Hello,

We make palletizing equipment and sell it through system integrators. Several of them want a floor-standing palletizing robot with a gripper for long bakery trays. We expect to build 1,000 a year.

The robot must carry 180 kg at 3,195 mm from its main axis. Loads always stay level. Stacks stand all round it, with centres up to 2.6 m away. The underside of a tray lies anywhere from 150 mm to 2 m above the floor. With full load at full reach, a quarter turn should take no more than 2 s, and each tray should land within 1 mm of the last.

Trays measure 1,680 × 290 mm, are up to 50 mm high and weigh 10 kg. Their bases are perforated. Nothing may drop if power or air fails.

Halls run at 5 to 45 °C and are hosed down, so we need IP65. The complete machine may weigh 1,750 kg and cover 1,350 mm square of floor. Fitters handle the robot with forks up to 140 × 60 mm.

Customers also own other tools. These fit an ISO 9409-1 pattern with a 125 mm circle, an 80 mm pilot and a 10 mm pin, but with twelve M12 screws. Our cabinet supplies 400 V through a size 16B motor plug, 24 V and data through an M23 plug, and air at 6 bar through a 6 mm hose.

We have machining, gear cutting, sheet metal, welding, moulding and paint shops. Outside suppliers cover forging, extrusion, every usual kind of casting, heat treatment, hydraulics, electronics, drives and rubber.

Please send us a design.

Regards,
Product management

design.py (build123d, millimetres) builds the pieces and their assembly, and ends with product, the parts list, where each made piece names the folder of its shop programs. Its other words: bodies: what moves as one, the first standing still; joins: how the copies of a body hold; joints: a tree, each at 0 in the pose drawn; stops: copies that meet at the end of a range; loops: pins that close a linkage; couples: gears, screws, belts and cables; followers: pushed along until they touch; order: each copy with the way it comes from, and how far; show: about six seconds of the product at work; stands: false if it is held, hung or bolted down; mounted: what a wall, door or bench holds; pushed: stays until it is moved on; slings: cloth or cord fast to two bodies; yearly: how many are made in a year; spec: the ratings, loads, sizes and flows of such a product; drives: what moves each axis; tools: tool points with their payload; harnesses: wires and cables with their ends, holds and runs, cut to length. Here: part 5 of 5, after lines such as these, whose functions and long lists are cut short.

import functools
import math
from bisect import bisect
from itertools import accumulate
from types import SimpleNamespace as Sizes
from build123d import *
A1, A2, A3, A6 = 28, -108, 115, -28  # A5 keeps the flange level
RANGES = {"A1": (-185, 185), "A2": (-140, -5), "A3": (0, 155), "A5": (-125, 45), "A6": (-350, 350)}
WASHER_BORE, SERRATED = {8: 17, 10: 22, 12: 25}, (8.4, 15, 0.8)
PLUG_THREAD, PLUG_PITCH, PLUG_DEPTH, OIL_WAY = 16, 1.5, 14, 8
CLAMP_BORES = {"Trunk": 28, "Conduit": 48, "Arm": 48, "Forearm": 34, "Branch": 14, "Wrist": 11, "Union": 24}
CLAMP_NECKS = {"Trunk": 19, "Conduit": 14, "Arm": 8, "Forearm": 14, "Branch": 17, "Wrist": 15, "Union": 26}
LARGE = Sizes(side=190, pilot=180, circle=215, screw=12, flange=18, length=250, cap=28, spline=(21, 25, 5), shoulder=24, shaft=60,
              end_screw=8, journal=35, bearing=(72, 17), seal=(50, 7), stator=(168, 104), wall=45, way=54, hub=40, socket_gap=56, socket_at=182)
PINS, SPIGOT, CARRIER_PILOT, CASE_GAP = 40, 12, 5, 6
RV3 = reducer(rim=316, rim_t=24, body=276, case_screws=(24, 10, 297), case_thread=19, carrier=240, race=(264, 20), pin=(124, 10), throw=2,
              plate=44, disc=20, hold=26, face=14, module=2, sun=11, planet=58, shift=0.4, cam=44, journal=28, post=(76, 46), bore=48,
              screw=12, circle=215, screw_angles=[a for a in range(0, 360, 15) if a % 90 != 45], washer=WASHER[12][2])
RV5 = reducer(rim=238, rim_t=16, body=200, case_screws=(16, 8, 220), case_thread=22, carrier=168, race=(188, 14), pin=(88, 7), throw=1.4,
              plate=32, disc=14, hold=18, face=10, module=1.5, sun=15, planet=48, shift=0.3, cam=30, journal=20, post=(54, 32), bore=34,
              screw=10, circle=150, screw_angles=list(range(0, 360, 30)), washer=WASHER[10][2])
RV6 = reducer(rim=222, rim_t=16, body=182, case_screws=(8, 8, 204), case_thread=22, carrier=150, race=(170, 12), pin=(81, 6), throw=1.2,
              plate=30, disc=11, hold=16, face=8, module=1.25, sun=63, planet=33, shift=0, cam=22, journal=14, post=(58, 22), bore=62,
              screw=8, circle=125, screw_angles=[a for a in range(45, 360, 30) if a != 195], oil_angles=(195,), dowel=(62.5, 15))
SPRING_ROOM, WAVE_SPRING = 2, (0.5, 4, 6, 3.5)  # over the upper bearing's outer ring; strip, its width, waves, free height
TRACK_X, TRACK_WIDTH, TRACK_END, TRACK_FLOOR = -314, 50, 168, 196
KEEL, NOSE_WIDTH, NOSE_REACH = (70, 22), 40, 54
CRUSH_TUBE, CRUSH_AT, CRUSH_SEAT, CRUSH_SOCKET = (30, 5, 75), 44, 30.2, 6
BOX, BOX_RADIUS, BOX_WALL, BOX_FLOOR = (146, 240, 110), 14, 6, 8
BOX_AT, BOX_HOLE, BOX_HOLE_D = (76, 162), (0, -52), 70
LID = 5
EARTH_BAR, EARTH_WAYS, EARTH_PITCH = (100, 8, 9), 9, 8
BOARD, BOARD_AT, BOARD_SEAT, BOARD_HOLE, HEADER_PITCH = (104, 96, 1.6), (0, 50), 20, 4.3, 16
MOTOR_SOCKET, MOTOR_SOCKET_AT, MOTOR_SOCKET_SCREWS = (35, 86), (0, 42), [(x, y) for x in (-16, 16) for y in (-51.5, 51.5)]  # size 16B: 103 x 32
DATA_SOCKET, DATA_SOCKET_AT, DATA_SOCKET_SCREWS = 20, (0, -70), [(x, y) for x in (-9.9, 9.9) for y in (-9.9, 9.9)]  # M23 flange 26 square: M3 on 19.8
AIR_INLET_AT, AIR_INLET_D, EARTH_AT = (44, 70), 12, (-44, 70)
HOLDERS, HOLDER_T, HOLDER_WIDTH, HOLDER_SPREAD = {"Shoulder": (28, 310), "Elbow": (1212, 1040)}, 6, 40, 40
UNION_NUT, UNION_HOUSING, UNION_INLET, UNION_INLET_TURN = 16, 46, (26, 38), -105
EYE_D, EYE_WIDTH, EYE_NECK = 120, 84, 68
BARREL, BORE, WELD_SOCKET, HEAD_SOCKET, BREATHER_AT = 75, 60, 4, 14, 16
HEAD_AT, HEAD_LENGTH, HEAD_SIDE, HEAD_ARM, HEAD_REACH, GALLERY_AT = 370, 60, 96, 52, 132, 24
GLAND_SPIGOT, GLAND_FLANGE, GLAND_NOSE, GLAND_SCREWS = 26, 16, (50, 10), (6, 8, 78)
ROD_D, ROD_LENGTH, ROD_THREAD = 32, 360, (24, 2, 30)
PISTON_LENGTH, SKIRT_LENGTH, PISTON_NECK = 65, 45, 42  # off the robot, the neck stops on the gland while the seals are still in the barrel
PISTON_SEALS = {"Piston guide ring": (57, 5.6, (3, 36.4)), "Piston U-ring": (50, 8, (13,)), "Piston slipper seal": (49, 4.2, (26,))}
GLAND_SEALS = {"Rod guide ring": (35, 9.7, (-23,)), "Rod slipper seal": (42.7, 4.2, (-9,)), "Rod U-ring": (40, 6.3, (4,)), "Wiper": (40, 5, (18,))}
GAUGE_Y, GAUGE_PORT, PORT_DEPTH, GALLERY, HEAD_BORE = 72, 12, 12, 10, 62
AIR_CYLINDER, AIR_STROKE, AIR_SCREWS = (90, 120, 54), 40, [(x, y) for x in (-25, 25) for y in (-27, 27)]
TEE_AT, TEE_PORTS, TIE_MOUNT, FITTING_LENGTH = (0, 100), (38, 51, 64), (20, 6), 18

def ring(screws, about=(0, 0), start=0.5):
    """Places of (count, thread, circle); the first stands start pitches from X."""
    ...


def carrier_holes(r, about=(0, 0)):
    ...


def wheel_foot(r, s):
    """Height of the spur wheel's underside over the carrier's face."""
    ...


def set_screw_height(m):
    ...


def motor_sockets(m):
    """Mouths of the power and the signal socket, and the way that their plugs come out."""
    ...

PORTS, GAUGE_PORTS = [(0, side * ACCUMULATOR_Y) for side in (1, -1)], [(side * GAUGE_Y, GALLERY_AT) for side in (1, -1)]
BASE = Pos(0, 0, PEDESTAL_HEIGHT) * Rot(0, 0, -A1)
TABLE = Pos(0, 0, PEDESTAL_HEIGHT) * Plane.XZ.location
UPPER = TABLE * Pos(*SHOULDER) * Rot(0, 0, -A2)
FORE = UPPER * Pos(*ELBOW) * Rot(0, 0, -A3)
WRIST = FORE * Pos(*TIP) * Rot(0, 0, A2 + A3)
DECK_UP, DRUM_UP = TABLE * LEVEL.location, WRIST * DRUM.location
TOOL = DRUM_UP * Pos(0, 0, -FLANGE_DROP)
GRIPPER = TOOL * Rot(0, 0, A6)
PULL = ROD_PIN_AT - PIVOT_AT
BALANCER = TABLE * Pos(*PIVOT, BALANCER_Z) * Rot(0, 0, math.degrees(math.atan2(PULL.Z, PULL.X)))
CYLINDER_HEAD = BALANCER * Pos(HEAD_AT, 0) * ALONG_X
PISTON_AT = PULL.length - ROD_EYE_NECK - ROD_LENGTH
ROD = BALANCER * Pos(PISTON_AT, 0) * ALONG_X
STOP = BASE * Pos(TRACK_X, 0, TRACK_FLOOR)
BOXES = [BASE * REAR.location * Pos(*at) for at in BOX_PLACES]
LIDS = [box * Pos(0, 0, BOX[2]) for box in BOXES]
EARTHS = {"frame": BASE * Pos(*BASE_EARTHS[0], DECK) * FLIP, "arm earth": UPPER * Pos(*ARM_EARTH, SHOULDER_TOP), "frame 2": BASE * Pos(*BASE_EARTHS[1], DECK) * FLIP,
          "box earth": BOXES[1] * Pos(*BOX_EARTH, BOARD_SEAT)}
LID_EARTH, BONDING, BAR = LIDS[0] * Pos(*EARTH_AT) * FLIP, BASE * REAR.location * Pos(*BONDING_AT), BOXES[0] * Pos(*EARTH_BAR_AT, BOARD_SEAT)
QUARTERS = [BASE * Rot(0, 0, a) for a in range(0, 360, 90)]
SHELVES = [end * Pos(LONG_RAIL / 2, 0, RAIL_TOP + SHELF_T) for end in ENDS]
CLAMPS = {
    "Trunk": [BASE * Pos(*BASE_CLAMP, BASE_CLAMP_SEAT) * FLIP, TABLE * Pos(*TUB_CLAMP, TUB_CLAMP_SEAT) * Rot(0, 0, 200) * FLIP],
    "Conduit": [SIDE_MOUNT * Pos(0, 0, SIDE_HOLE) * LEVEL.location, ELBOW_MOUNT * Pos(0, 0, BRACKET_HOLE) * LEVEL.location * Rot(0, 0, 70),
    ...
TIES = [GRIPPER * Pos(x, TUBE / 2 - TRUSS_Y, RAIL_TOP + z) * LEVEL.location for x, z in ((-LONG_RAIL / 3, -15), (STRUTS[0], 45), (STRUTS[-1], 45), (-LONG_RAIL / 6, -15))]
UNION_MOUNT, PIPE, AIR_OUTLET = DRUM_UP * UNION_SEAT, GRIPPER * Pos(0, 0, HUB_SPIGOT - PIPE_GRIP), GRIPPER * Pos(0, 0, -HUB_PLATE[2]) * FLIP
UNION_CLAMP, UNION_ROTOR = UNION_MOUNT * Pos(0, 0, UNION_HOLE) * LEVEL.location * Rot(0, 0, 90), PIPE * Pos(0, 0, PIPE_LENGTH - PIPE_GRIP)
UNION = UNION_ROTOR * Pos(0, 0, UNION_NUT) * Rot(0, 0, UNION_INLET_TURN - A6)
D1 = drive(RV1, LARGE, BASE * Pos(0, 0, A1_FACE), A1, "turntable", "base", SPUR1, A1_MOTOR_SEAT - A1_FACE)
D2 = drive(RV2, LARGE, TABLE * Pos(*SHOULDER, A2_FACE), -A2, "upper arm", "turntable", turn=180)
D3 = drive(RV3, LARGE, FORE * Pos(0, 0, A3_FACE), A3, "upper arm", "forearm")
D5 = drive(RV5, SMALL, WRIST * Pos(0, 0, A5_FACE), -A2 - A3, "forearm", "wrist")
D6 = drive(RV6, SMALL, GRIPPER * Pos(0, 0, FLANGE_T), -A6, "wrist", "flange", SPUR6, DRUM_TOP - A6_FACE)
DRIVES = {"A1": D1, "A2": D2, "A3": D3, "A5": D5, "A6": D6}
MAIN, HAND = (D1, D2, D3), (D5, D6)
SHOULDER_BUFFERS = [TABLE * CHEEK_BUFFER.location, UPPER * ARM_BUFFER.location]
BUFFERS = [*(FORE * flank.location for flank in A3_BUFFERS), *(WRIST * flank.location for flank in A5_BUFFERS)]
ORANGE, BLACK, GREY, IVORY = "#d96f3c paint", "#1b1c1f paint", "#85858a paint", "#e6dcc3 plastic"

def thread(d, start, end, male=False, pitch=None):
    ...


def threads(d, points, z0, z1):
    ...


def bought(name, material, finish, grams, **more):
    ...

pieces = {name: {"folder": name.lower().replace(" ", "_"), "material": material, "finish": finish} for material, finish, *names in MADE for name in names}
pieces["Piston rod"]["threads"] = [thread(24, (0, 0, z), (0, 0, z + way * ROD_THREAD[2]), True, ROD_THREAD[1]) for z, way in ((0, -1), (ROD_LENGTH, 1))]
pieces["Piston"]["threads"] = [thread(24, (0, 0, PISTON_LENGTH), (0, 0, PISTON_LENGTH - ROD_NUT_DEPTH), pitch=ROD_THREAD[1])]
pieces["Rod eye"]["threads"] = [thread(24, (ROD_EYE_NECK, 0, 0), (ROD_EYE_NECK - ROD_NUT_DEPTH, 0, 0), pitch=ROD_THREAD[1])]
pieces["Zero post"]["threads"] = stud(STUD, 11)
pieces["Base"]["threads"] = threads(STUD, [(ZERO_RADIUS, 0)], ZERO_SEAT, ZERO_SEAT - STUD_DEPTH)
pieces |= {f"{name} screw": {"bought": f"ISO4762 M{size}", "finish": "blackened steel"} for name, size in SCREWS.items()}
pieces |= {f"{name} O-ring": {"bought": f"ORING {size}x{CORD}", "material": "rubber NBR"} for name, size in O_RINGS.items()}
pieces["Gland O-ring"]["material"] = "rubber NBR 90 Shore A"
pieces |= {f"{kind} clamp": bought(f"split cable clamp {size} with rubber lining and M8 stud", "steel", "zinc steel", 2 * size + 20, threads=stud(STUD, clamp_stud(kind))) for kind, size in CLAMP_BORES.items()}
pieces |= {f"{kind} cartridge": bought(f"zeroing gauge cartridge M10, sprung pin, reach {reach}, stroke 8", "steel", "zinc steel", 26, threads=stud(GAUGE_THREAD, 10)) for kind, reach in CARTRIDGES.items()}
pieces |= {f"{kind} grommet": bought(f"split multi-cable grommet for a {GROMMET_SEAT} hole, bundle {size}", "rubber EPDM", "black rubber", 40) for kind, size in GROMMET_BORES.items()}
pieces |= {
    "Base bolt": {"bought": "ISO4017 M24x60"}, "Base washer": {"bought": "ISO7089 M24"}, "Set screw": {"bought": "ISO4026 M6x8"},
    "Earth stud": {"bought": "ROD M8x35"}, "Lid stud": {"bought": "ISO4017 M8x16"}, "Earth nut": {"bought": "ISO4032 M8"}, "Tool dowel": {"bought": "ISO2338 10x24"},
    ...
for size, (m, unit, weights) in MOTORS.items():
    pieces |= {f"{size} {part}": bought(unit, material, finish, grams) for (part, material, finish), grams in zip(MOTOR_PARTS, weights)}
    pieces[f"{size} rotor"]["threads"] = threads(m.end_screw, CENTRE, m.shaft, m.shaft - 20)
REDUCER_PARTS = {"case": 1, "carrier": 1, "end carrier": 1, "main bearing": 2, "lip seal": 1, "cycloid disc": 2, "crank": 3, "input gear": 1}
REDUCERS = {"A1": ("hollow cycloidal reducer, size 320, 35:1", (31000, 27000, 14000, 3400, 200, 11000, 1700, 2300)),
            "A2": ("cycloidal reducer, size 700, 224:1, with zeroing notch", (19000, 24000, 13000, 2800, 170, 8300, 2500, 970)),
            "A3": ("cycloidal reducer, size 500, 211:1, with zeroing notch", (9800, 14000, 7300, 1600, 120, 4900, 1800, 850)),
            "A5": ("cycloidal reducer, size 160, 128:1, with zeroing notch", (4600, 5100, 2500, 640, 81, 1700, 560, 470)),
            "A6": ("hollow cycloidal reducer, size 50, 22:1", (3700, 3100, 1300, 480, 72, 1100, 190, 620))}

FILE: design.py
for axis, (unit, weights) in REDUCERS.items():
    d = DRIVES[axis]
    pieces |= {f"{axis} {part}": bought(unit, "hardened steel", "steel", grams) for part, grams in zip(REDUCER_PARTS, weights)}
    pieces[f"{axis} case"]["finish"] = ORANGE
    pieces[f"{axis} lip seal"] |= {"material": "rubber FKM", "finish": "black rubber"}
    pieces[f"{axis} carrier"]["threads"] = threads(d.r.screw, carrier_holes(d.r), 0, d.r.thread)
    if d.spur:
        size = "x".join(map(str, d.spur.bearing))
        pieces[f"{axis} input gear"]["threads"] = threads(d.spur.screws[1], ring(d.spur.screws), wheel_foot(d.r, d.spur), d.r.top + 1)
        pieces[f"{axis} centre bearing"] = bought(unit, "bearing steel", "steel", 500 if d is D1 else 140)
        pieces |= {f"{axis} {side} ring": bought(f"thin ball bearing {size}", "bearing steel", "steel", 250 if d is D1 else 70) for side in ("inner", "outer")}
        pieces[f"{axis} wave spring"] = bought(f"wave spring washer for a {d.spur.bearing[1]} bearing, free height {WAVE_SPRING[3]}", "spring steel", "blackened steel", 7 if d is D1 else 4, flexible=True)
        pieces[f"{axis} tube seal"] = bought(f"radial shaft seal {d.r.bore}x{d.spur.seal[0]}x{d.spur.seal[1]} with dust lip", "rubber FKM", "black rubber", 40 if d is D1 else 15)
    else:
        pieces[f"{axis} input gear"]["threads"] = [thread(6, (d.m.hub / 2, 0, set_screw_height(d.m)), (d.m.spline[1] / 2, 0, set_screw_height(d.m)))]


# ================================================================ what moves as one
def firsts(*names):
    return [f"{name}-1" for name in names]


def some(name, *numbers):
    return [f"{name}-{k}" for k in numbers]


def batch(name, count, which=1):
    return some(name, *range((which - 1) * count + 1, which * count + 1))


def at(frame, x=0, y=0, z=0):
    return [round(v, 3) for v in (frame * Pos(x, y, z)).position]


def way(frame, x=0, y=0, z=0):
    return [round(v, 6) for v in ((frame * Pos(x, y, z)).position - frame.position).normalized()]


UP, DOWN, NEAR, FAR = [0, 0, 1], [0, 0, -1], [0, -1, 0], [0, 1, 0]
FRAME = [*firsts("Hub plate"), *batch("Top rail", 2), *batch("Long rail", 2), *batch("Strut", 8), *batch("Cross rail", 2), *batch("Brace", 4), *batch("End plate", 4), *batch("Shelf", 2)]
WASHERS = {"A3": batch("A3 washer", len(RV3.screw_angles)), "A5": batch("A5 washer", len(RV5.screw_angles)), "A6": batch("A6 washer", RV6.case_screws[0])}
BUFFER_SETS = list(zip([*batch("Shoulder buffer", 2), *batch("Buffer", 4)], batch("Buffer screw", 6)))
CORE_PLUGS = [*batch("Core cap", 2), *batch("Core plug", 2)]
PORT_RINGS = {"A1": (1,), "A2": (2, 3), "A6": (4,)}
CASE_DOWELS = {"A1": "Ring dowel-1", "A2": "Dowel-6", "A3": "Dowel-7", "A5": "Dowel-8", "A6": "Ring dowel-2"}
bodies = {
    "base": firsts("Base"),
    "trailing stop": [*firsts("Trailing stop"), *batch("Crush tube", 2)],
    "turntable": [*firsts("Turntable", "Stop ring", "Pivot pin", "Pin cap", "Cap screw", "Roller inner ring", "Side bracket", "Conduit clamp", "Branch clamp", "Short cartridge", "Long cartridge"),
                  *batch("Pivot screw", 6), *some("Oil plug", 2, 3, 4), *BUFFER_SETS[0], *some("Bracket screw", 1, 2), "Trunk clamp-2", "Conduit clamp-3"],
    "upper arm": [*firsts("Upper arm", "Elbow cover", "Rod pin", "Shoulder holder", "Elbow holder"), *batch("Cover screw", 4), *batch("Rod pin screw", 4), "Roller inner ring-2",
                  *some("Oil plug", 5, 6), *BUFFER_SETS[1], *batch("Arm clamp", 2), *batch("Holder screw", 4), "Earth screw-2", "Earth washer-2"],
    "forearm": [*firsts("Forearm", "Elbow bracket", "Buffer block"), *CORE_PLUGS, *some("Oil plug", 7, 8), *BUFFER_SETS[2], *BUFFER_SETS[3], *some("Bracket screw", 3, 4),
                *batch("Forearm clamp", 3), "Conduit clamp-2", "Branch clamp-2", "Long cartridge-2", *WASHERS["A3"]],
    "wrist": [*firsts("Wrist housing", "Wrist ring", "Wrist bracket", "Wrist clamp", "Flange cartridge"), *some("Oil plug", 9, 10), *some("Bracket screw", 5, 6, 7, 8), "Forearm clamp-4",
              "Short cartridge-2", *WASHERS["A5"], *WASHERS["A6"], *BUFFER_SETS[4], *BUFFER_SETS[5], *firsts("Union bracket", "Union clamp", "Union housing")],
    "flange": [*firsts("Tool flange", "Drain plug", "Tool dowel", "Air tee", "Air pipe", "Air outlet", "Union rotor"), *batch("Tool washer", 12), *batch("Tool screw", 12),
               *batch("Tie mount", 4), *FRAME, *batch("Air cylinder", 2), *batch("Air cylinder screw", 8)],
    "cylinder": [*firsts("Cylinder eye", "Cylinder barrel", "Cylinder head", "Gland", "Gland O-ring", *GLAND_SEALS, "Bellows", "Gland clip", "Pressure gauge", "Fill valve", "Bursting disc",
                         "Breather", "Roller outer ring", "Eye cap"), *batch("Gland screw", 6), *batch("Accumulator", 2), "Oil plug-11"],
    "rod": [*firsts("Piston rod", "Piston", *PISTON_SEALS, "Rod eye", "Rod clip"), "Piston guide ring-2", "Roller outer ring-2"],
    **{f"jaw {k}": [f"Air slide-{k}", f"Jaw-{k}", *batch("Jaw screw", 2, k)] for k in (1, 2)},
}


def hinge(name, on, moves, place, axis, **more):
    return {"name": name, "type": "hinge", "on": on, "moves": moves, "at": place, "axis": axis, **more}


POSE = {"A1": A1, "A2": A2, "A3": A3, "A5": -A2 - A3, "A6": A6}
CHAIN = ["base", "turntable", "upper arm", "forearm", "wrist", "flange"]
# rated and peak torque at the joint (the lesser of reducer and motor through the gearing), degrees a second
RATINGS = {"A1": (3100, 7800, 90), "A2": (6200, 17000, 107), "A3": (4900, 12000, 114), "A5": (1100, 3300, 173), "A6": (490, 1200, 242)}
joints, couples, drives, joins = [], [], [], []
for (axis, d), on, moves in zip(DRIVES.items(), CHAIN, CHAIN[1:]):
    d.size, d.k = ("Main", MAIN.index(d) + 1) if d.m is LARGE else ("Wrist", HAND.index(d) + 1)
    d.fixed = [*(f"{d.size} {part}-{d.k}" for part in ("motor", "stator", "brake", "resolver", "shaft seal")), *batch(f"{d.size} motor bearing", 2, d.k)]
    d.case_screws, d.carrier_screws = batch(f"{axis} case screw", d.r.case_screws[0]), batch(f"{axis} carrier screw", len(d.r.screw_angles))
    d.dowel, d.port_rings = f"Dowel-{list(DRIVES).index(axis) + 1}", some("Port O-ring", *PORT_RINGS.get(axis, ()))
    d.rotor_copy, line, rotor = f"{d.size} rotor-{d.k}", UP if d.spur else FAR, f"{axis} rotor"
    case_turn, travel = 1 if d.case == moves else -1, [limit - POSE[axis] for limit in RANGES[axis]]
    bodies[d.case] += [*firsts(f"{axis} case", f"{axis} lip seal", f"{axis} case O-ring"), *batch(f"{axis} main bearing", 2), *d.case_screws, CASE_DOWELS[axis]]
    bodies[d.carrier] += [*firsts(f"{axis} carrier", f"{axis} end carrier", f"{axis} carrier O-ring"), *d.carrier_screws, d.dowel, *d.port_rings]
    joins += [[d.dowel, f"{axis} carrier-1", "press"], [CASE_DOWELS[axis], f"{axis} case-1", "press"]]
    bodies[d.host] += [*d.fixed, f"{d.size} motor O-ring-{d.k}", *batch(f"{d.size} motor washer", 4, d.k), *batch(f"{d.size} motor screw", 4, d.k)]
    joints += [hinge(axis, on, moves, at(d.at, z=d.r.plate), line, range=travel), hinge(rotor, d.host, rotor, at(d.rotor), line)]
    drives.append({"joint": axis, "by": [d.fixed[1], d.rotor_copy], **dict(zip(("rated", "peak", "speed"), RATINGS[axis])), "brake": True})
    for k, place in enumerate(d.cranks, 1):
        bodies[crank := f"{axis} crank {k}"] = [f"{axis} crank-{k}"]
        joints.append(hinge(crank, d.carrier, crank, at(place, z=d.r.plate), line))
    for k, side in ((1, 1), (2, -1)):
        bodies[cycloid := f"{axis} disc {k}"] = [f"{axis} cycloid disc-{k}"]
        joints.append(hinge(cycloid, f"{axis} crank 1", cycloid, at(d.cranks[0], side * d.r.throw, 0, d.r.discs[k - 1]), line, range=sorted(-case_turn * PINS * angle for angle in travel)))
        couples.append({"follows": cycloid, "drive": axis, "ratio": -case_turn * PINS, "between": [f"{axis} cycloid disc-{k}", f"{axis} case-1"], "unit": True})
    couples += [{"follows": f"{axis} crank {k}", "drive": f"{axis} disc 1", "ratio": -1, "between": [f"{axis} crank-{k}", f"{axis} cycloid disc-1"], "unit": True} for k in (1, 2, 3)]
    if d.spur:
        bodies[rotor] = [d.rotor_copy, *firsts(f"{axis} pinion", f"{axis} pinion washer", f"{axis} pinion screw")]
        bodies[centre := f"{axis} centre gear"] = [*firsts(f"{axis} input gear", f"{axis} wheel", f"{axis} inner ring"), *batch(f"{axis} wheel screw", d.spur.screws[0])]
        bodies[d.carrier] += firsts(f"{axis} centre bearing", f"{axis} guard tube")
        bodies[d.case] += firsts(f"{axis} outer ring", f"{axis} wave spring", f"{axis} tube seal")
        joints.append(hinge(centre, d.case, centre, at(d.centre_bearings[1]), line))
        couples += [{"follows": centre, "drive": axis, "ratio": -case_turn * (1 + d.r.ratio), "between": firsts(f"{axis} input gear", f"{axis} crank"), "unit": True},
                    {"follows": rotor, "drive": centre, "ratio": -d.spur.wheel / d.spur.pinion, "between": firsts(f"{axis} pinion", f"{axis} wheel")}]
        housing = "Turntable-1" if d is D1 else "Wrist housing-1"
        joins += [[a, b, "press"] for a, b in ((f"{axis} tube seal-1", housing), firsts(f"{axis} inner ring", f"{axis} input gear"))]
    else:
        d.set_screw_copy = f"Set screw-{(D2, D3, D5).index(d) + 1}"
        bodies[rotor] = [d.rotor_copy, f"{axis} input gear-1", d.set_screw_copy]
        couples.append({"follows": rotor, "drive": f"{axis} crank 1", "ratio": -d.r.planet / d.r.sun, "between": firsts(f"{axis} input gear", f"{axis} crank"), "unit": True})

# From 169 degrees on, the stop ring's lug pushes the trailing stop along its track; at 186 a crush tube meets the track's end.
# It folds at about 160 kN over 40 and takes 6.4 kJ; A1 and its rotor bring 4.6 at 90 degrees a second, full load and reach.
# A2, A3 and A5 meet their buffers 2 degrees past the software limits. The PA6 flows at about 75 MPa: A2's 3.7 kJ crush 19 of its 36 and end at 290 kN,
# with the piston still 10 short of the gland; A3's 0.8 kJ crush 12 of 30 (88 kN), and A5's 0.4 kJ 7 (68 kN).
# These are stops for one crash, after which tube or buffer is renewed and the reducers are inspected
STOP_TRAVEL = TRACK_END - (NOSE_WIDTH / 2 - CRUSH_SOCKET + CRUSH_TUBE[2])
ROD_TRAVEL = [round(EYE_NECK - WELD_SOCKET + PISTON_LENGTH - PISTON_AT, 2), round(HEAD_AT + HEAD_LENGTH - GLAND_SPIGOT - PISTON_AT, 2)]
joints += [
    # The counterbalance follows A2 through the rod pin. It is filled to 128 bar at its shortest and reaches 185 bar, 37 kN and 7,400 N m
    # with the arm laid forward, which leaves the A2 drive under 5,000 N m, empty or with 180 kg. A fast move gives 197 bar, and at 50 C 217 bar
    # and 44 kN; the bursting disc opens at 265, which spares the turntable's wall. Its pull is not listed
    hinge("balancer swing", "turntable", "cylinder", at(BALANCER), FAR, range=[-26, 8]),
    {"name": "balancer stroke", "type": "slide", "on": "cylinder", "moves": "rod", "at": at(ROD), "axis": way(ROD, z=1), "range": ROD_TRAVEL},
    {"name": "trailing stop", "type": "slide", "on": "base", "moves": "trailing stop", "at": at(STOP), "axis": way(BASE, y=1), "range": [-STOP_TRAVEL, STOP_TRAVEL]},
    *({"name": f"jaw {k}", "type": "slide", "on": "flange", "moves": f"jaw {k}", "at": at(shelf, z=AIR_CYLINDER[2] / 2), "axis": way(shelf, x=1), "range": [0, AIR_STROKE]} for k, shelf in enumerate(SHELVES, 1)),
]
# Air opens the jaws, springs close them under a tray of 1,680 x 290 and 10 kg and hold it up to 3 g; the ratings are what the air gives beyond the spring
drives += [{"joint": f"jaw {k}", "by": [f"Air cylinder-{k}", f"Air slide-{k}"], "rated": 230, "peak": 330, "speed": 200} for k in (1, 2)]

joins += [[a, b, "press"] for a, b in (
    firsts("Round pin", "Pedestal plate"), firsts("Flat pin", "Pedestal plate"), firsts("Pivot pin", "Turntable"), firsts("Roller outer ring", "Cylinder eye"),
    ("Roller outer ring-2", "Rod eye-1"), firsts("Eye cap", "Cylinder eye"), firsts("Tool dowel", "Hub plate"),
    ("Roller inner ring-2", "Rod pin-1"), *((cap, "Forearm-1") for cap in CORE_PLUGS))]
joins += [[tube, "Trailing stop-1", "glue"] for tube in batch("Crush tube", 2)]  # retaining compound
joins += [["Bellows-1", other, "clamp"] for other in firsts("Gland", "Gland clip", "Rod clip")]
# The grommets are buttoned into the boxes' floors
joins += [["Motor grommet-1", "Box-1", "press"], ["Signal grommet-1", "Box-2", "press"]]
joins += [[mount, tube, "glue"] for mount, tube in zip(batch("Tie mount", 4), ("Long rail-1", "Strut-1", "Strut-4", "Long rail-1"))]
joins += [[*firsts("Union housing", "Union clamp"), "clamp"]]
# MIG fillet welds
SIDE_RAILS = (2, 1, 1, 2)
joins += [[a, b, "weld"] for a, b in (
    firsts("Cylinder barrel", "Cylinder eye"), firsts("Cylinder barrel", "Cylinder head"),
    *((f"Pedestal leg-{k}", other) for k in range(1, 5) for other in (f"Pedestal foot-{k}", "Pedestal plate-1")),
    *((f"Pedestal rail-{k + 1}", f"Pedestal leg-{(k + step) % 4 + 1}") for k in range(8) for step in (0, 1)),
    *((rail, "Pedestal plate-1") for rail in batch("Pedestal rail", 4, 2)),
    *((rail, "Hub plate-1") for rail in batch("Top rail", 2)),
    *((strut, f"{rail}-{k}") for k in (1, 2) for strut in batch("Strut", 4, k) for rail in ("Top rail", "Long rail")),
    *((f"{name}-{k}", rail) for name in ("Cross rail", "Shelf") for k in (1, 2) for rail in batch("Long rail", 2)),
    *(pair for k, side in enumerate(SIDE_RAILS) for pair in ((f"Brace-{k + 1}", f"Top rail-{side}"), (f"Brace-{k + 1}", f"Cross rail-{k // 2 + 1}"), (f"End plate-{k + 1}", f"Long rail-{side}"))))]


# ================================================================ order of assembly
def put(copies, source=None, travel=100):
    copies = [copies if copies[0] == "@" or copies.rpartition("-")[2].isdigit() else f"{copies}-1"] if isinstance(copies, str) else copies
    return {"put": copies, "from": source, "travel": travel} if source else {"put": copies}


def led(copies, frame, *moves):
    """A step whose way out is several straight moves in that frame."""
    return {"put": copies, "path": [[b - a for a, b in zip(at(frame), at(frame, *move))] for move in moves]}


def group(name, *steps):
    return {"group": name, "steps": list(steps)}


def reducer_group(axis):
    d = DRIVES[axis]
    out, back = way(d.at, z=1), way(d.at, z=-1)
    unit = [copy for part, count in REDUCER_PARTS.items() if part != "input gear" for copy in batch(f"{axis} {part}", count)]
    if d.spur:
        unit += firsts(f"{axis} input gear", f"{axis} centre bearing")
    steps = [put(unit), put(f"{axis} case O-ring", out, 60), put([f"{axis} carrier O-ring-1", *d.port_rings, d.dowel], back, 20), put(CASE_DOWELS[axis], out, 60)]
    if d.spur:
        steps += [put(f"{axis} wheel", out), put(batch(f"{axis} wheel screw", d.spur.screws[0]), out), put(firsts(f"{axis} inner ring", f"{axis} outer ring"), out),
                  put(f"{axis} wave spring", out), put(f"{axis} guard tube", back, 240)]
    return group(f"{axis} reducer", *steps)


def motor_steps(axis):
    d = DRIVES[axis]
    out, back = way(d.motor, z=1), way(d.motor, z=-1)
    gearing = [put(f"{axis} {part}", out) for part in ("pinion", "pinion washer", "pinion screw")] if d.spur else [put(f"{axis} input gear", out), put(d.set_screw_copy, way(d.set_screw, z=1), 30)]
    return [group(f"{axis} motor", put([*d.fixed, d.rotor_copy]), put(f"{d.size} motor O-ring-{d.k}", out), *gearing),
            put(f"@{axis} motor", back, 360), *(put(batch(f"{d.size} motor {part}", 4, d.k), back, 320) for part in ("washer", "screw"))]


def clamp_step(kind, k, travel=14):
    return put(f"{kind} clamp-{k}", way(CLAMPS[kind][k - 1], z=1), travel)


def buffer_steps(*numbers):
    return [put(copy, way((SHOULDER_BUFFERS + BUFFERS)[k - 1], z=1), 50) for k in numbers for copy in BUFFER_SETS[k - 1]]


def ring_step(*copies):
    """Guide strips are open rings, which are curled into their grooves."""
    return {"put": list(copies), "in_place": "opened"}


BACK, AHEAD, ASTERN = way(BOXES[0], z=1), way(BALANCER, x=1), way(BALANCER, x=-1)
order = [
    put(batch("Pedestal foot", 4)), put(batch("Pedestal leg", 4), UP), put(batch("Pedestal rail", 4), UP, 600), put(batch("Pedestal rail", 4, 2), UP, 150),
    put("Pedestal plate", UP), put(firsts("Round pin", "Flat pin"), UP),

    reducer_group("A1"), group("base and post", put("Base"), put("Zero post", UP, 20)),
    group("foot", put("Turntable"), put("Pivot pin", NEAR), put(batch("Pivot screw", 6), NEAR), put("A1 tube seal", DOWN), put("@A1 reducer", DOWN, 120), put("Stop ring", DOWN, 130), put(D1.case_screws, DOWN, 180),
          put("@base and post", DOWN), put(D1.carrier_screws, DOWN, 270), put(["Oil plug-1", *some("Earth washer", 1, 3)], DOWN, 220), put(some("Earth screw", 1, 3), DOWN, 220), clamp_step("Trunk", 1, 160)),
    put("@foot", UP), *(led(batch(name, 2, k), quarter, (0, 0, 75), (600, 600, 0)) for k, quarter in enumerate(QUARTERS, 1) for name in ("Base washer", "Base bolt")),
    group("trailing stop", put("Trailing stop"), put("Crush tube-1", way(BASE, y=-1)), put("Crush tube-2", way(BASE, y=1))),
    put("@trailing stop", UP, 70), put("Track cover", UP, 30), put(batch("Track screw", 4), UP, 40),
    *motor_steps("A1"), put(["Oil plug-2", "Short cartridge-1"], UP, 40),
    *buffer_steps(1), clamp_step("Trunk", 2, 11), clamp_step("Branch", 1), clamp_step("Conduit", 3),

    reducer_group("A2"), reducer_group("A3"),
    group("upper arm", put("Upper arm"), *buffer_steps(2), put("@A2 reducer", FAR), put(D2.case_screws, FAR, 180), put("@A3 reducer", FAR), put(D3.case_screws, FAR, 160),
          put(some("Oil plug", 5, 6), NEAR, 120), put("Elbow cover", NEAR), put(batch("Cover screw", 4), NEAR)),
    put("@upper arm", NEAR, 220), put(D2.carrier_screws, FAR, 320), put(["Oil plug-3", "Oil plug-4", "Long cartridge-1"], FAR, 320), *motor_steps("A2"),

    reducer_group("A5"),
    group("forearm", put("Forearm"), put("@A5 reducer", FAR), put(D5.case_screws, FAR, 120), put(some("Oil plug", 7, 8), NEAR), put(batch("Core cap", 2), FAR),
          put(batch("Core plug", 2), NEAR), *buffer_steps(3, 4), put("Buffer block", NEAR), put("Elbow bracket", NEAR), put(some("Bracket screw", 3, 4), NEAR, 140),
          *(clamp_step("Forearm", k) for k in (1, 2, 3)), clamp_step("Conduit", 2), clamp_step("Branch", 2)),
    put("@forearm", FAR, 260), put(WASHERS["A3"], FAR, 140), put(D3.carrier_screws, FAR, 140), put("Long cartridge-2", FAR, 120), *motor_steps("A3"),

    reducer_group("A6"), group("union bracket", put("Union bracket"), put("Union clamp", way(UNION_CLAMP, z=1))),
    group("wrist", put("Wrist housing"), put("A6 tube seal", DOWN), put("@A6 reducer", DOWN), put("Wrist ring", DOWN), put(WASHERS["A6"], DOWN), put(D6.case_screws, DOWN),
          put("Tool flange", DOWN), put([*D6.carrier_screws, "Drain plug-1"], DOWN), put("Oil plug-9", UP), put("Oil plug-10", NEAR), put("Flange cartridge", way(WRIST, x=1)),
          put("Wrist bracket", UP), put("@union bracket", UP), put(some("Bracket screw", 5, 6, 7, 8), UP), clamp_step("Wrist", 1), *buffer_steps(5, 6)),
    put("@wrist", FAR, 220), put(WASHERS["A5"], FAR), put(D5.carrier_screws, FAR), put("Short cartridge-2", FAR), *motor_steps("A5"), *motor_steps("A6"), clamp_step("Forearm", 4),

    group("piston", put("Piston rod"), put("Piston", ASTERN), put("Piston slipper seal", ASTERN), put("Piston U-ring", ASTERN), ring_step(*batch("Piston guide ring", 2))),
    group("gland", put("Gland"), put("Gland O-ring", ASTERN), put("Rod U-ring", AHEAD), put("Wiper", AHEAD), put("Rod slipper seal", ASTERN), ring_step("Rod guide ring-1")),
    group("bellows", put("Bellows"), put("Gland clip", ASTERN), put("Rod clip", AHEAD)),
    group("rod eye", put("Rod eye"), put(["Roller inner ring-2", "Roller outer ring-2"], NEAR)),
    group("counterbalance", put("Cylinder barrel"), put("Cylinder eye", ASTERN), put("Cylinder head", AHEAD), put(firsts("Roller inner ring", "Roller outer ring"), NEAR),
          put("@piston", AHEAD, 380), put("@gland", AHEAD, 200), put(batch("Gland screw", 6), AHEAD, 200), put("@bellows", AHEAD, 160), put("@rod eye", AHEAD),
          put(batch("Accumulator", 2), ASTERN, 30), put(firsts("Pressure gauge", "Fill valve"), NEAR), put("Oil plug-11", way(BALANCER, y=1)), put(firsts("Bursting disc", "Breather"), way(BALANCER, y=-1))),
    put("@counterbalance", NEAR, 200) | {"turn": {"at": at(BALANCER), "axis": FAR, "angle": 11}},
    put("Rod pin", NEAR, 180), put(batch("Rod pin screw", 4), NEAR), put("Pin cap", NEAR), put("Cap screw", NEAR), put("Eye cap", NEAR),
    put("Side bracket", NEAR), put(some("Bracket screw", 1, 2), NEAR, 160), clamp_step("Conduit", 1),
    # The arm's clamps are closed round the conduit on the bench and go in with it on their holders, and the grommets come on their cables
    *(group(f"{kind.lower()} holder", put(f"{kind} holder"), clamp_step("Arm", k)) for k, kind in enumerate(HOLDERS, 1)),
    led(["@shoulder holder"], UPPER, (0, 0, 2), (-330, 0, 0), (0, 0, 150)), led(["@elbow holder"], UPPER, (0, 0, 13), (175, 0, 0), (0, 0, 150)),
    put([*batch("Holder screw", 4), "Earth washer-2"], NEAR, 160), put("Earth screw-2", NEAR, 160),

    put(batch("Floor gasket", 2), BACK), put(batch("Box", 2), BACK), put([*batch("Box screw", 8), *firsts("Motor grommet", "Signal grommet")], BACK, 140),
    put([*firsts("Converter board", "Earth bar", "Earth stud"), "Earth washer-4"], BACK, 120), put([*batch("Board screw", 4), *batch("Earth bar screw", 2), "Earth screw-4"], BACK, 120),
    *(put(copy, BACK, 140) for k in (1, 2) for copy in (f"Earth washer-{k + 5}", f"Earth nut-{k}")), put(batch("Lid gasket", 2), BACK),
    group("junction lid", put("Junction lid"), put(firsts("Motor socket", "Air inlet"), BACK), put(batch("Socket screw", 4), BACK),
          *(put(copy, way(BOXES[0], z=-1)) for copy in ("Earth washer-5", "Lid stud-1")), put("Earth washer-8", BACK), put("Earth nut-3", BACK)),
    group("converter lid", put("Converter lid"), put("Data socket", BACK), put(batch("Data socket screw", 4), BACK)),

    group("gripper", put("Hub plate"), put(batch("Top rail", 2), DOWN), put(batch("Strut", 8), DOWN), put(batch("Long rail", 2), DOWN), put([*batch("Cross rail", 2), *batch("Shelf", 2)], UP), put(batch("Brace", 4), UP),
          put(some("End plate", 2, 3), way(GRIPPER, y=-1)), put([*some("End plate", 1, 4), *batch("Tie mount", 4)], way(GRIPPER, y=1)),
          put(firsts("Tool dowel", "Air tee", "Air pipe"), UP), put("Air outlet", DOWN),
          *(step for k, shelf in enumerate(SHELVES, 1) for step in (put([f"Air cylinder-{k}", f"Air slide-{k}"], UP), put(batch("Air cylinder screw", 4, k), UP),
                                                                     put(f"Jaw-{k}", way(shelf, x=1), 180), put(batch("Jaw screw", 2, k), way(shelf, x=1), 140)))),
    put("@gripper", DOWN, 200), put(firsts("Union rotor", "Union housing"), UP), put(batch("Tool washer", 12), DOWN, 260), put(batch("Tool screw", 12), DOWN, 260),
    put("@junction lid", BACK), put("@converter lid", BACK), put(batch("Lid screw", 8), BACK),
]

# ================================================================ cable set
# The controller stands in a cabinet of its own, with the fuses, the stop circuit and the jaws' 3/2 valve; its cables end at the base's lids.
# Motor socket: three phases of 400 V for each motor from its inverter, and 24 V, 1 A for its brake. Over a cycle A1 to A3 draw
# 14 A and A5 and A6 5.5 A; the cores bear their motor's stall current, 22 A or 7 A, and three times that for the second of a start.
# The socket's leading contact is the only earth contact. It goes to the bar in the junction box, and from there a wire each to the base, the upper arm,
# the lid and the five motors; another joins base and converter box. The 16 mm2 bonding lead has its stud in the base. Earth seats are masked from paint.
# Data socket: 24 V, 0.3 A for the converter board, which makes 12 V and 3.3 V of it, and RS-485.
# Converter board: J2 to J6 take resolver and winding sensor of A1, A2, A3, A5 and A6 on four twisted pairs; pin 9 leads the screen to the box.
# Air inlet: 6 bar for both jaws, through the rotary union of A6.
DATA_NETS = ["+24V", "GND", "DATA_A", "DATA_B"]
CORE_COLOURS = ["white", "brown", "green", "yellow", "grey", "pink", "blue", "red", "screen"]  # DIN 47100
MOTOR_CORES = [("U", 1, "black"), ("V", 2, "brown"), ("W", 6, "grey"), ("BRAKE+", 4, "red"), ("BRAKE-", 5, "blue")]
RESOLVER_PINS = [10, 7, 1, 2, 11, 12, 8, 9, 3]
HOSE = {"kind": "PU hose 6x4", "d": 6}


def resolver_nets(axis):
    return ["EXC_P", "EXC_N", *(f"{axis}_{signal}" for signal in ("COS_P", "COS_N", "SIN_P", "SIN_N", "TEMP")), "GND", "SCREEN"]


def single_core(size, colour):
    return f"{size} mm2 {colour} flex 600 V"


def earth_wire(start, end, size):
    return ["PE", start, end, single_core(size, "green-yellow")]


def to_plug(*via):
    """The last run to a motor; its power cores lie in a sleeve, which the plug's gland grips."""
    return {"via": list(via), "cover": "sleeve"} if via[-1].endswith("power") else list(via)


def outlet(on, by, frame, place, out, **more):
    return {"on": on, "by": by, "at": at(frame, *place), "out": way(frame, *out), **more}


def breakout(frame, place, along, **more):
    return {"at": at(frame, *place), "along": way(frame, *along), **more}


def ties(*numbers):
    return {f"tie {k}": breakout(TIES[k - 1], (0, 0, TIE_MOUNT[1] + 3.5), (1, 0, 0), tie=f"Tie mount-{k}") for k in numbers}


def tee_port(k):
    return outlet("Air tee-1", "fitting", SHELVES[0], (TEE_AT[0] - 20, TEE_AT[1], TEE_PORTS[k]), (-1, 0, 0))


def over(frame, *places):
    return [at(frame, *place) for place in places]


ends = {"motors": outlet("Junction lid-1", "heavy-duty 26", LIDS[0], (*MOTOR_SOCKET_AT, LID - 14), (0, 0, -1), drawn="Motor socket-1", amps=40),
        **{name: outlet(screw, "ring M8", place, (0, 0, SERRATED[2]), out, row=way(place, z=1)) for (name, place), screw, out in
           zip([*EARTHS.items(), ("lid earth", LID_EARTH)], [*batch("Earth screw", 4), "Lid stud-1"], ((-1, 0, 0), (1, 0, 0), (-1, 0, 0), (0, -1, 0), (0, 1, 0)))},
        "air": outlet("Air inlet-1", "fitting", LIDS[0], (*AIR_INLET_AT, LID - 18), (0, 0, -1)),
        "bar": outlet("Earth bar-1", "ferrule", BAR, (0, -EARTH_BAR[1] / 2, EARTH_BAR[2] / 2), (0, -1, 0), row=way(BAR, x=1), pitch=EARTH_PITCH),
        "union": outlet("Union housing-1", "fitting", UNION, (UNION_INLET[0], 0, UNION_INLET[1]), (1, 0, 0))}
cables = [HOSE | {"from": "air", "to": "union"}]
wires = [earth_wire("motors.PE", "bar.1", 6), earth_wire("bar.2", "frame.1", 6), earth_wire("bar.3", "arm earth.1", 4), earth_wire("bar.4", "lid earth.1", 4),
         earth_wire("frame 2.1", "box earth.1", 4)]
for k, (axis, d) in enumerate(DRIVES.items()):
    size, amps = (4, 14) if d.m is LARGE else (1, 5.5)
    ends[f"{axis} input"] = {"board": "Converter board-1", "ref": f"J{k + 2}", "keyed": "numbered sleeves"}
    for name, plug, socket in zip(("power", "resolver"), ("M23 6", "M23 12"), motor_sockets(d.m)):
        ends[f"{axis} {name}"] = outlet(d.fixed[0], plug, d.motor, *socket, keyed="numbered sleeves")
    for i, (core, pin, colour) in enumerate(MOTOR_CORES):
        section, load = (0.5, 1) if "BRAKE" in core else (size, amps)
        wires.append([f"{axis}_{core}", f"motors.{len(MOTOR_CORES) * k + i + 1}", f"{axis} power.{pin}", single_core(section, colour), load])
    wires.append(earth_wire(f"bar.{k + 5}", f"{axis} power.3", size))
    cables.append({"kind": "4x2x0.14 screened robot cable", "d": 4.4, "from": f"{axis} input", "to": f"{axis} resolver",
                   "cores": [[name, str(i + 1), str(pin), colour, 0.05] for i, (name, pin, colour) in enumerate(zip(resolver_nets(axis), RESOLVER_PINS, CORE_COLOURS))]})

holds = {f"{kind.lower()} {k}": breakout(frame, (0, 0, CLAMP_NECKS[kind] + CLAMP_BORES[kind] / 2), (1, 0, 0), by=f"{kind} clamp-{k}") for kind in CLAMPS for k, frame in enumerate(CLAMPS[kind], 1)}
holds |= {"junction": breakout(BOXES[0], (*BOX_HOLE, 16), (0, 0, -1)), "converter": breakout(BOXES[1], (*BOX_HOLE, BOX_FLOOR / 2), (0, 0, -1), by="Signal grommet-1")}

runs = [
    # Slack loops let the junction lid come 140 off its box
    {"via": ["motors", 260, *over(BOXES[0], (20, 35, 50), (45, -20, 55), (35, -85, 75), (0, -75, 85)), "junction"], "cover": "ties"},
    ["air", 290, *over(BOXES[0], (55, 50, 35), (55, -40, 25), (45, -100, 45), (10, -85, 55)), "junction"],
    ["lid earth", 270, *over(BOXES[0], (-50, -40, 95), (-45, -100, 75), (-15, -75, 55)), "junction"],
    {"via": ["bar", 170, *over(BOXES[0], (-15, 30, 28), (-15, -25, 58)), "junction"], "cover": "ties"}, {"via": ["junction", 214, "trunk 1"], "cover": "ties"},
    *([f"{axis} input", 160, *over(BOXES[1], ((k - 2) * HEADER_PITCH / 2, -15, 80)), "converter"] for k, axis in enumerate(DRIVES)), {"via": ["converter", 200, "trunk 1"], "cover": "ties"},
    *(["trunk 1", 225, *over(BASE, (-140, side * 40, 115), (-95, side * 75, 155)), end] for side, end in ((1, "frame"), (-1, "frame 2"))),
    ["converter", 130, *over(BOXES[1], (-15, -75, 45), (-45, -85, 35)), "box earth"],
    # Up the hollow of A1. The 480 along the axis twist by 385 degrees a metre, so the motors' cores are single, fine-stranded and loose
    # in a greased braid (they bear 800), and the resolver cables are thin (450)
    {"via": ["trunk 1", 930, *over(BASE, (-70, 0, 80), (20, 0, 130)), *over(TABLE, (0, 240, 0), (5, 450, -10), (40, 610, 10), (-50, 660, 80)), "trunk 2"], "cover": "braid"},
    *(to_plug("trunk 2", 450, *over(TABLE, (-320, 545, 70 - z), (-420, 570, 25 - z), (-400, 615, -10 - z)), f"A1 {name}") for name, z in (("power", 50), ("resolver", 0))),
    {"via": ["trunk 2", 660, *over(TABLE, (-290, 530, 60), (-345, 505, -50), (-280, 555, -160), (-150, 635, -175)), "branch 1"], "cover": "sleeve"},
    to_plug("branch 1", 190, "A2 power"), to_plug("branch 1", 205, "A2 resolver"),
    # in a loop round A2, through the upper arm, and in a loop round A3
    {"via": ["trunk 2", 150, "conduit 3"], "cover": "sleeve"},
    {"via": ["conduit 3", 555, *over(TABLE, (-360, 500, 235), (-320, 455, 335), (-200, 438, 365)), "conduit 1",
             980, *over(TABLE, (100, 410, 350), (300, 430, 310), (365, 560, 290)), *over(UPPER, (60, 0, 262)), "arm 1", 732, "arm 2",
             710, *over(UPPER, (1195, -5, 265), (1250, -70, 390)), *over(FORE, (190, 60, 420)), "conduit 2"], "cover": "conduit 36"},
    ["arm 1", 510, *over(UPPER, (385, 35, 245), (320, 74, 232)), "arm earth"],
    {"via": ["conduit 2", 385, *over(FORE, (310, 165, 140), (360, 170, 40), (392, 140, -45)), "branch 2"], "cover": "sleeve"},
    *(to_plug("branch 2", 280, *over(FORE, (325, y - 10, -115)), f"A3 {name}") for name, y in (("power", 14), ("resolver", -14))),
    # along the forearm, and in a loop past A5
    {"via": ["conduit 2", 335, *over(FORE, (325, 145, 160), (420, 65, 165)), "forearm 1", 278, "forearm 2", 252, "forearm 3", 420, *over(FORE, (1200, -15, 225), (1330, -40, 230)), "forearm 4"], "cover": "conduit 25"},
    *(to_plug("forearm 4", 230 + y, *over(DRUM_UP, (-50, -100, -60), (-62, y - 60, -55)), f"A6 {name}") for name, y in (("power", 130), ("resolver", 86))),
    {"via": ["forearm 4", 250, *over(DRUM_UP, (-52, -100, -76), (-58, -25, -78)), "wrist 1"], "cover": "sleeve"},
    to_plug("wrist 1", 200, "A5 power"), to_plug("wrist 1", 155, "A5 resolver"),
    # the hose ends at the rotary union, so that A6 twists nothing
    ["forearm 4", 190, "union"],
]


def jaw_hose(k, port, held, *via):
    return {"name": f"Jaw hose {k}", "after": "Tool screw-1", "holds": held, "runs": [["tee", *via, "cylinder"]], "cables": [HOSE | {"from": "tee", "to": "cylinder"}],
            "ends": {"tee": tee_port(port),
                     "cylinder": outlet(f"Air cylinder-{k}", "fitting", SHELVES[k - 1], (-AIR_CYLINDER[0] / 2 - 14, 0, AIR_CYLINDER[2] - 6), (-1, 0, 0))}}


harnesses = [
    {"name": "Cable set", "after": "Tool screw-1", "ends": ends, "holds": holds, "runs": runs, "cables": cables, "wires": wires},
    {"name": "Data lead", "after": "Tool screw-1", "runs": [{"via": ["board", 260, *over(BOXES[1], (50, 30, 70), (45, -50, 60)), "socket"], "cover": "twisted"}],
     "ends": {"board": {"board": "Converter board-1", "ref": "J1"}, "socket": outlet("Converter lid-1", "M23 12", LIDS[1], (*DATA_SOCKET_AT, LID - 12), (0, 0, -1), drawn="Data socket-1")},
     "wires": [[name, f"board.{k}", f"socket.{k}", f"AWG24 {colour}", 0.3] for k, (name, colour) in enumerate(zip(DATA_NETS, ("red", "black", "green", "yellow")), 1)]},
    {"name": "Gripper hose", "after": "Tool screw-1", "holds": ties(4, 1), "cables": [HOSE | {"from": "hub", "to": "tee"}],
     "ends": {"hub": outlet("Air outlet-1", "fitting", AIR_OUTLET, (0, 0, FITTING_LENGTH), (0, 0, 1)), "tee": tee_port(0)},
     "runs": [["hub", 335, "tie 4", 262, "tie 1", 255, *over(SHELVES[0], (-115, 100, 40)), "tee"]]},
    jaw_hose(1, 2, {}, 200, *over(SHELVES[0], (-110, 50, 58))),
    jaw_hose(2, 1, ties(2, 3), 484, "tie 2", 563, "tie 3", 465),
]

# ================================================================ the product
def pose(a1, a2, a3, a6, seconds):
    target = {"A1": a1, "A2": a2, "A3": a3, "A5": -a2 - a3, "A6": a6}
    return {"move": {axis: target[axis] - POSE[axis] for axis in POSE}, "seconds": seconds}


def jaws(opening):
    return {"move": {"jaw 1": opening, "jaw 2": opening}, "seconds": 0.3}


product = {
    "name": "Five-axis palletizing robot, 180 kg, 3,195 mm reach",
    "yearly": 1000,
    "pieces": pieces,
    "bodies": bodies,
    "joins": joins,
    "joints": joints,
    "couples": couples,
    "followers": [{"joint": "trailing stop", "between": ["Trailing stop-1", "Stop ring-1"], "pushed": True}],
    "loops": [{"between": ["rod", "upper arm"], "at": at(BALANCER, PULL.length), "axis": FAR}],
    "stops": [*({"joint": "trailing stop", "at": side * STOP_TRAVEL, "between": [f"Crush tube-{k}", "Base-1"]} for k, side in ((1, -1), (2, 1))),
              *({"joint": f"jaw {k}", "at": end, "between": [f"Air slide-{k}", f"Air cylinder-{k}"]} for k in (1, 2) for end in (0, AIR_STROKE))],
    "slings": [["Bellows-1", "cylinder", "rod"]],
    "drives": drives,
    "tools": [{"on": "Tool flange-1", "at": at(TOOL), "payload_kg": 180}],
    "harnesses": harnesses,
    "order": order,
    "show": [jaws(AIR_STROKE), pose(15, -52, 105, -15, 1.2), jaws(0), pose(15, -85, 100, -15, 0.9), pose(115, -85, 100, 65, 1.9),
             pose(115, -36, 90, 65, 1.1), jaws(AIR_STROKE), pose(A1, A2, A3, A6, 1.6), jaws(0)],
    "stands": False,
    "mounted": batch("Pedestal foot", 4),  # by eight M20 floor anchors
    "spec": {"grams": 1558000, "volts": 400, "ip": 65, "mates": [["Tool flange-1", "PCD 125"]], "loads": [{"in": "Cylinder barrel-1", "bar": 265}],
             "flows": [{"of": "oil", "bar": 217, "in": at(CYLINDER_HEAD, *port, PORT_DEPTH), "out": at(CYLINDER_HEAD, (BORE + ROD_D) / 4), "bore": OIL_WAY - 2} for port in PORTS]},
}
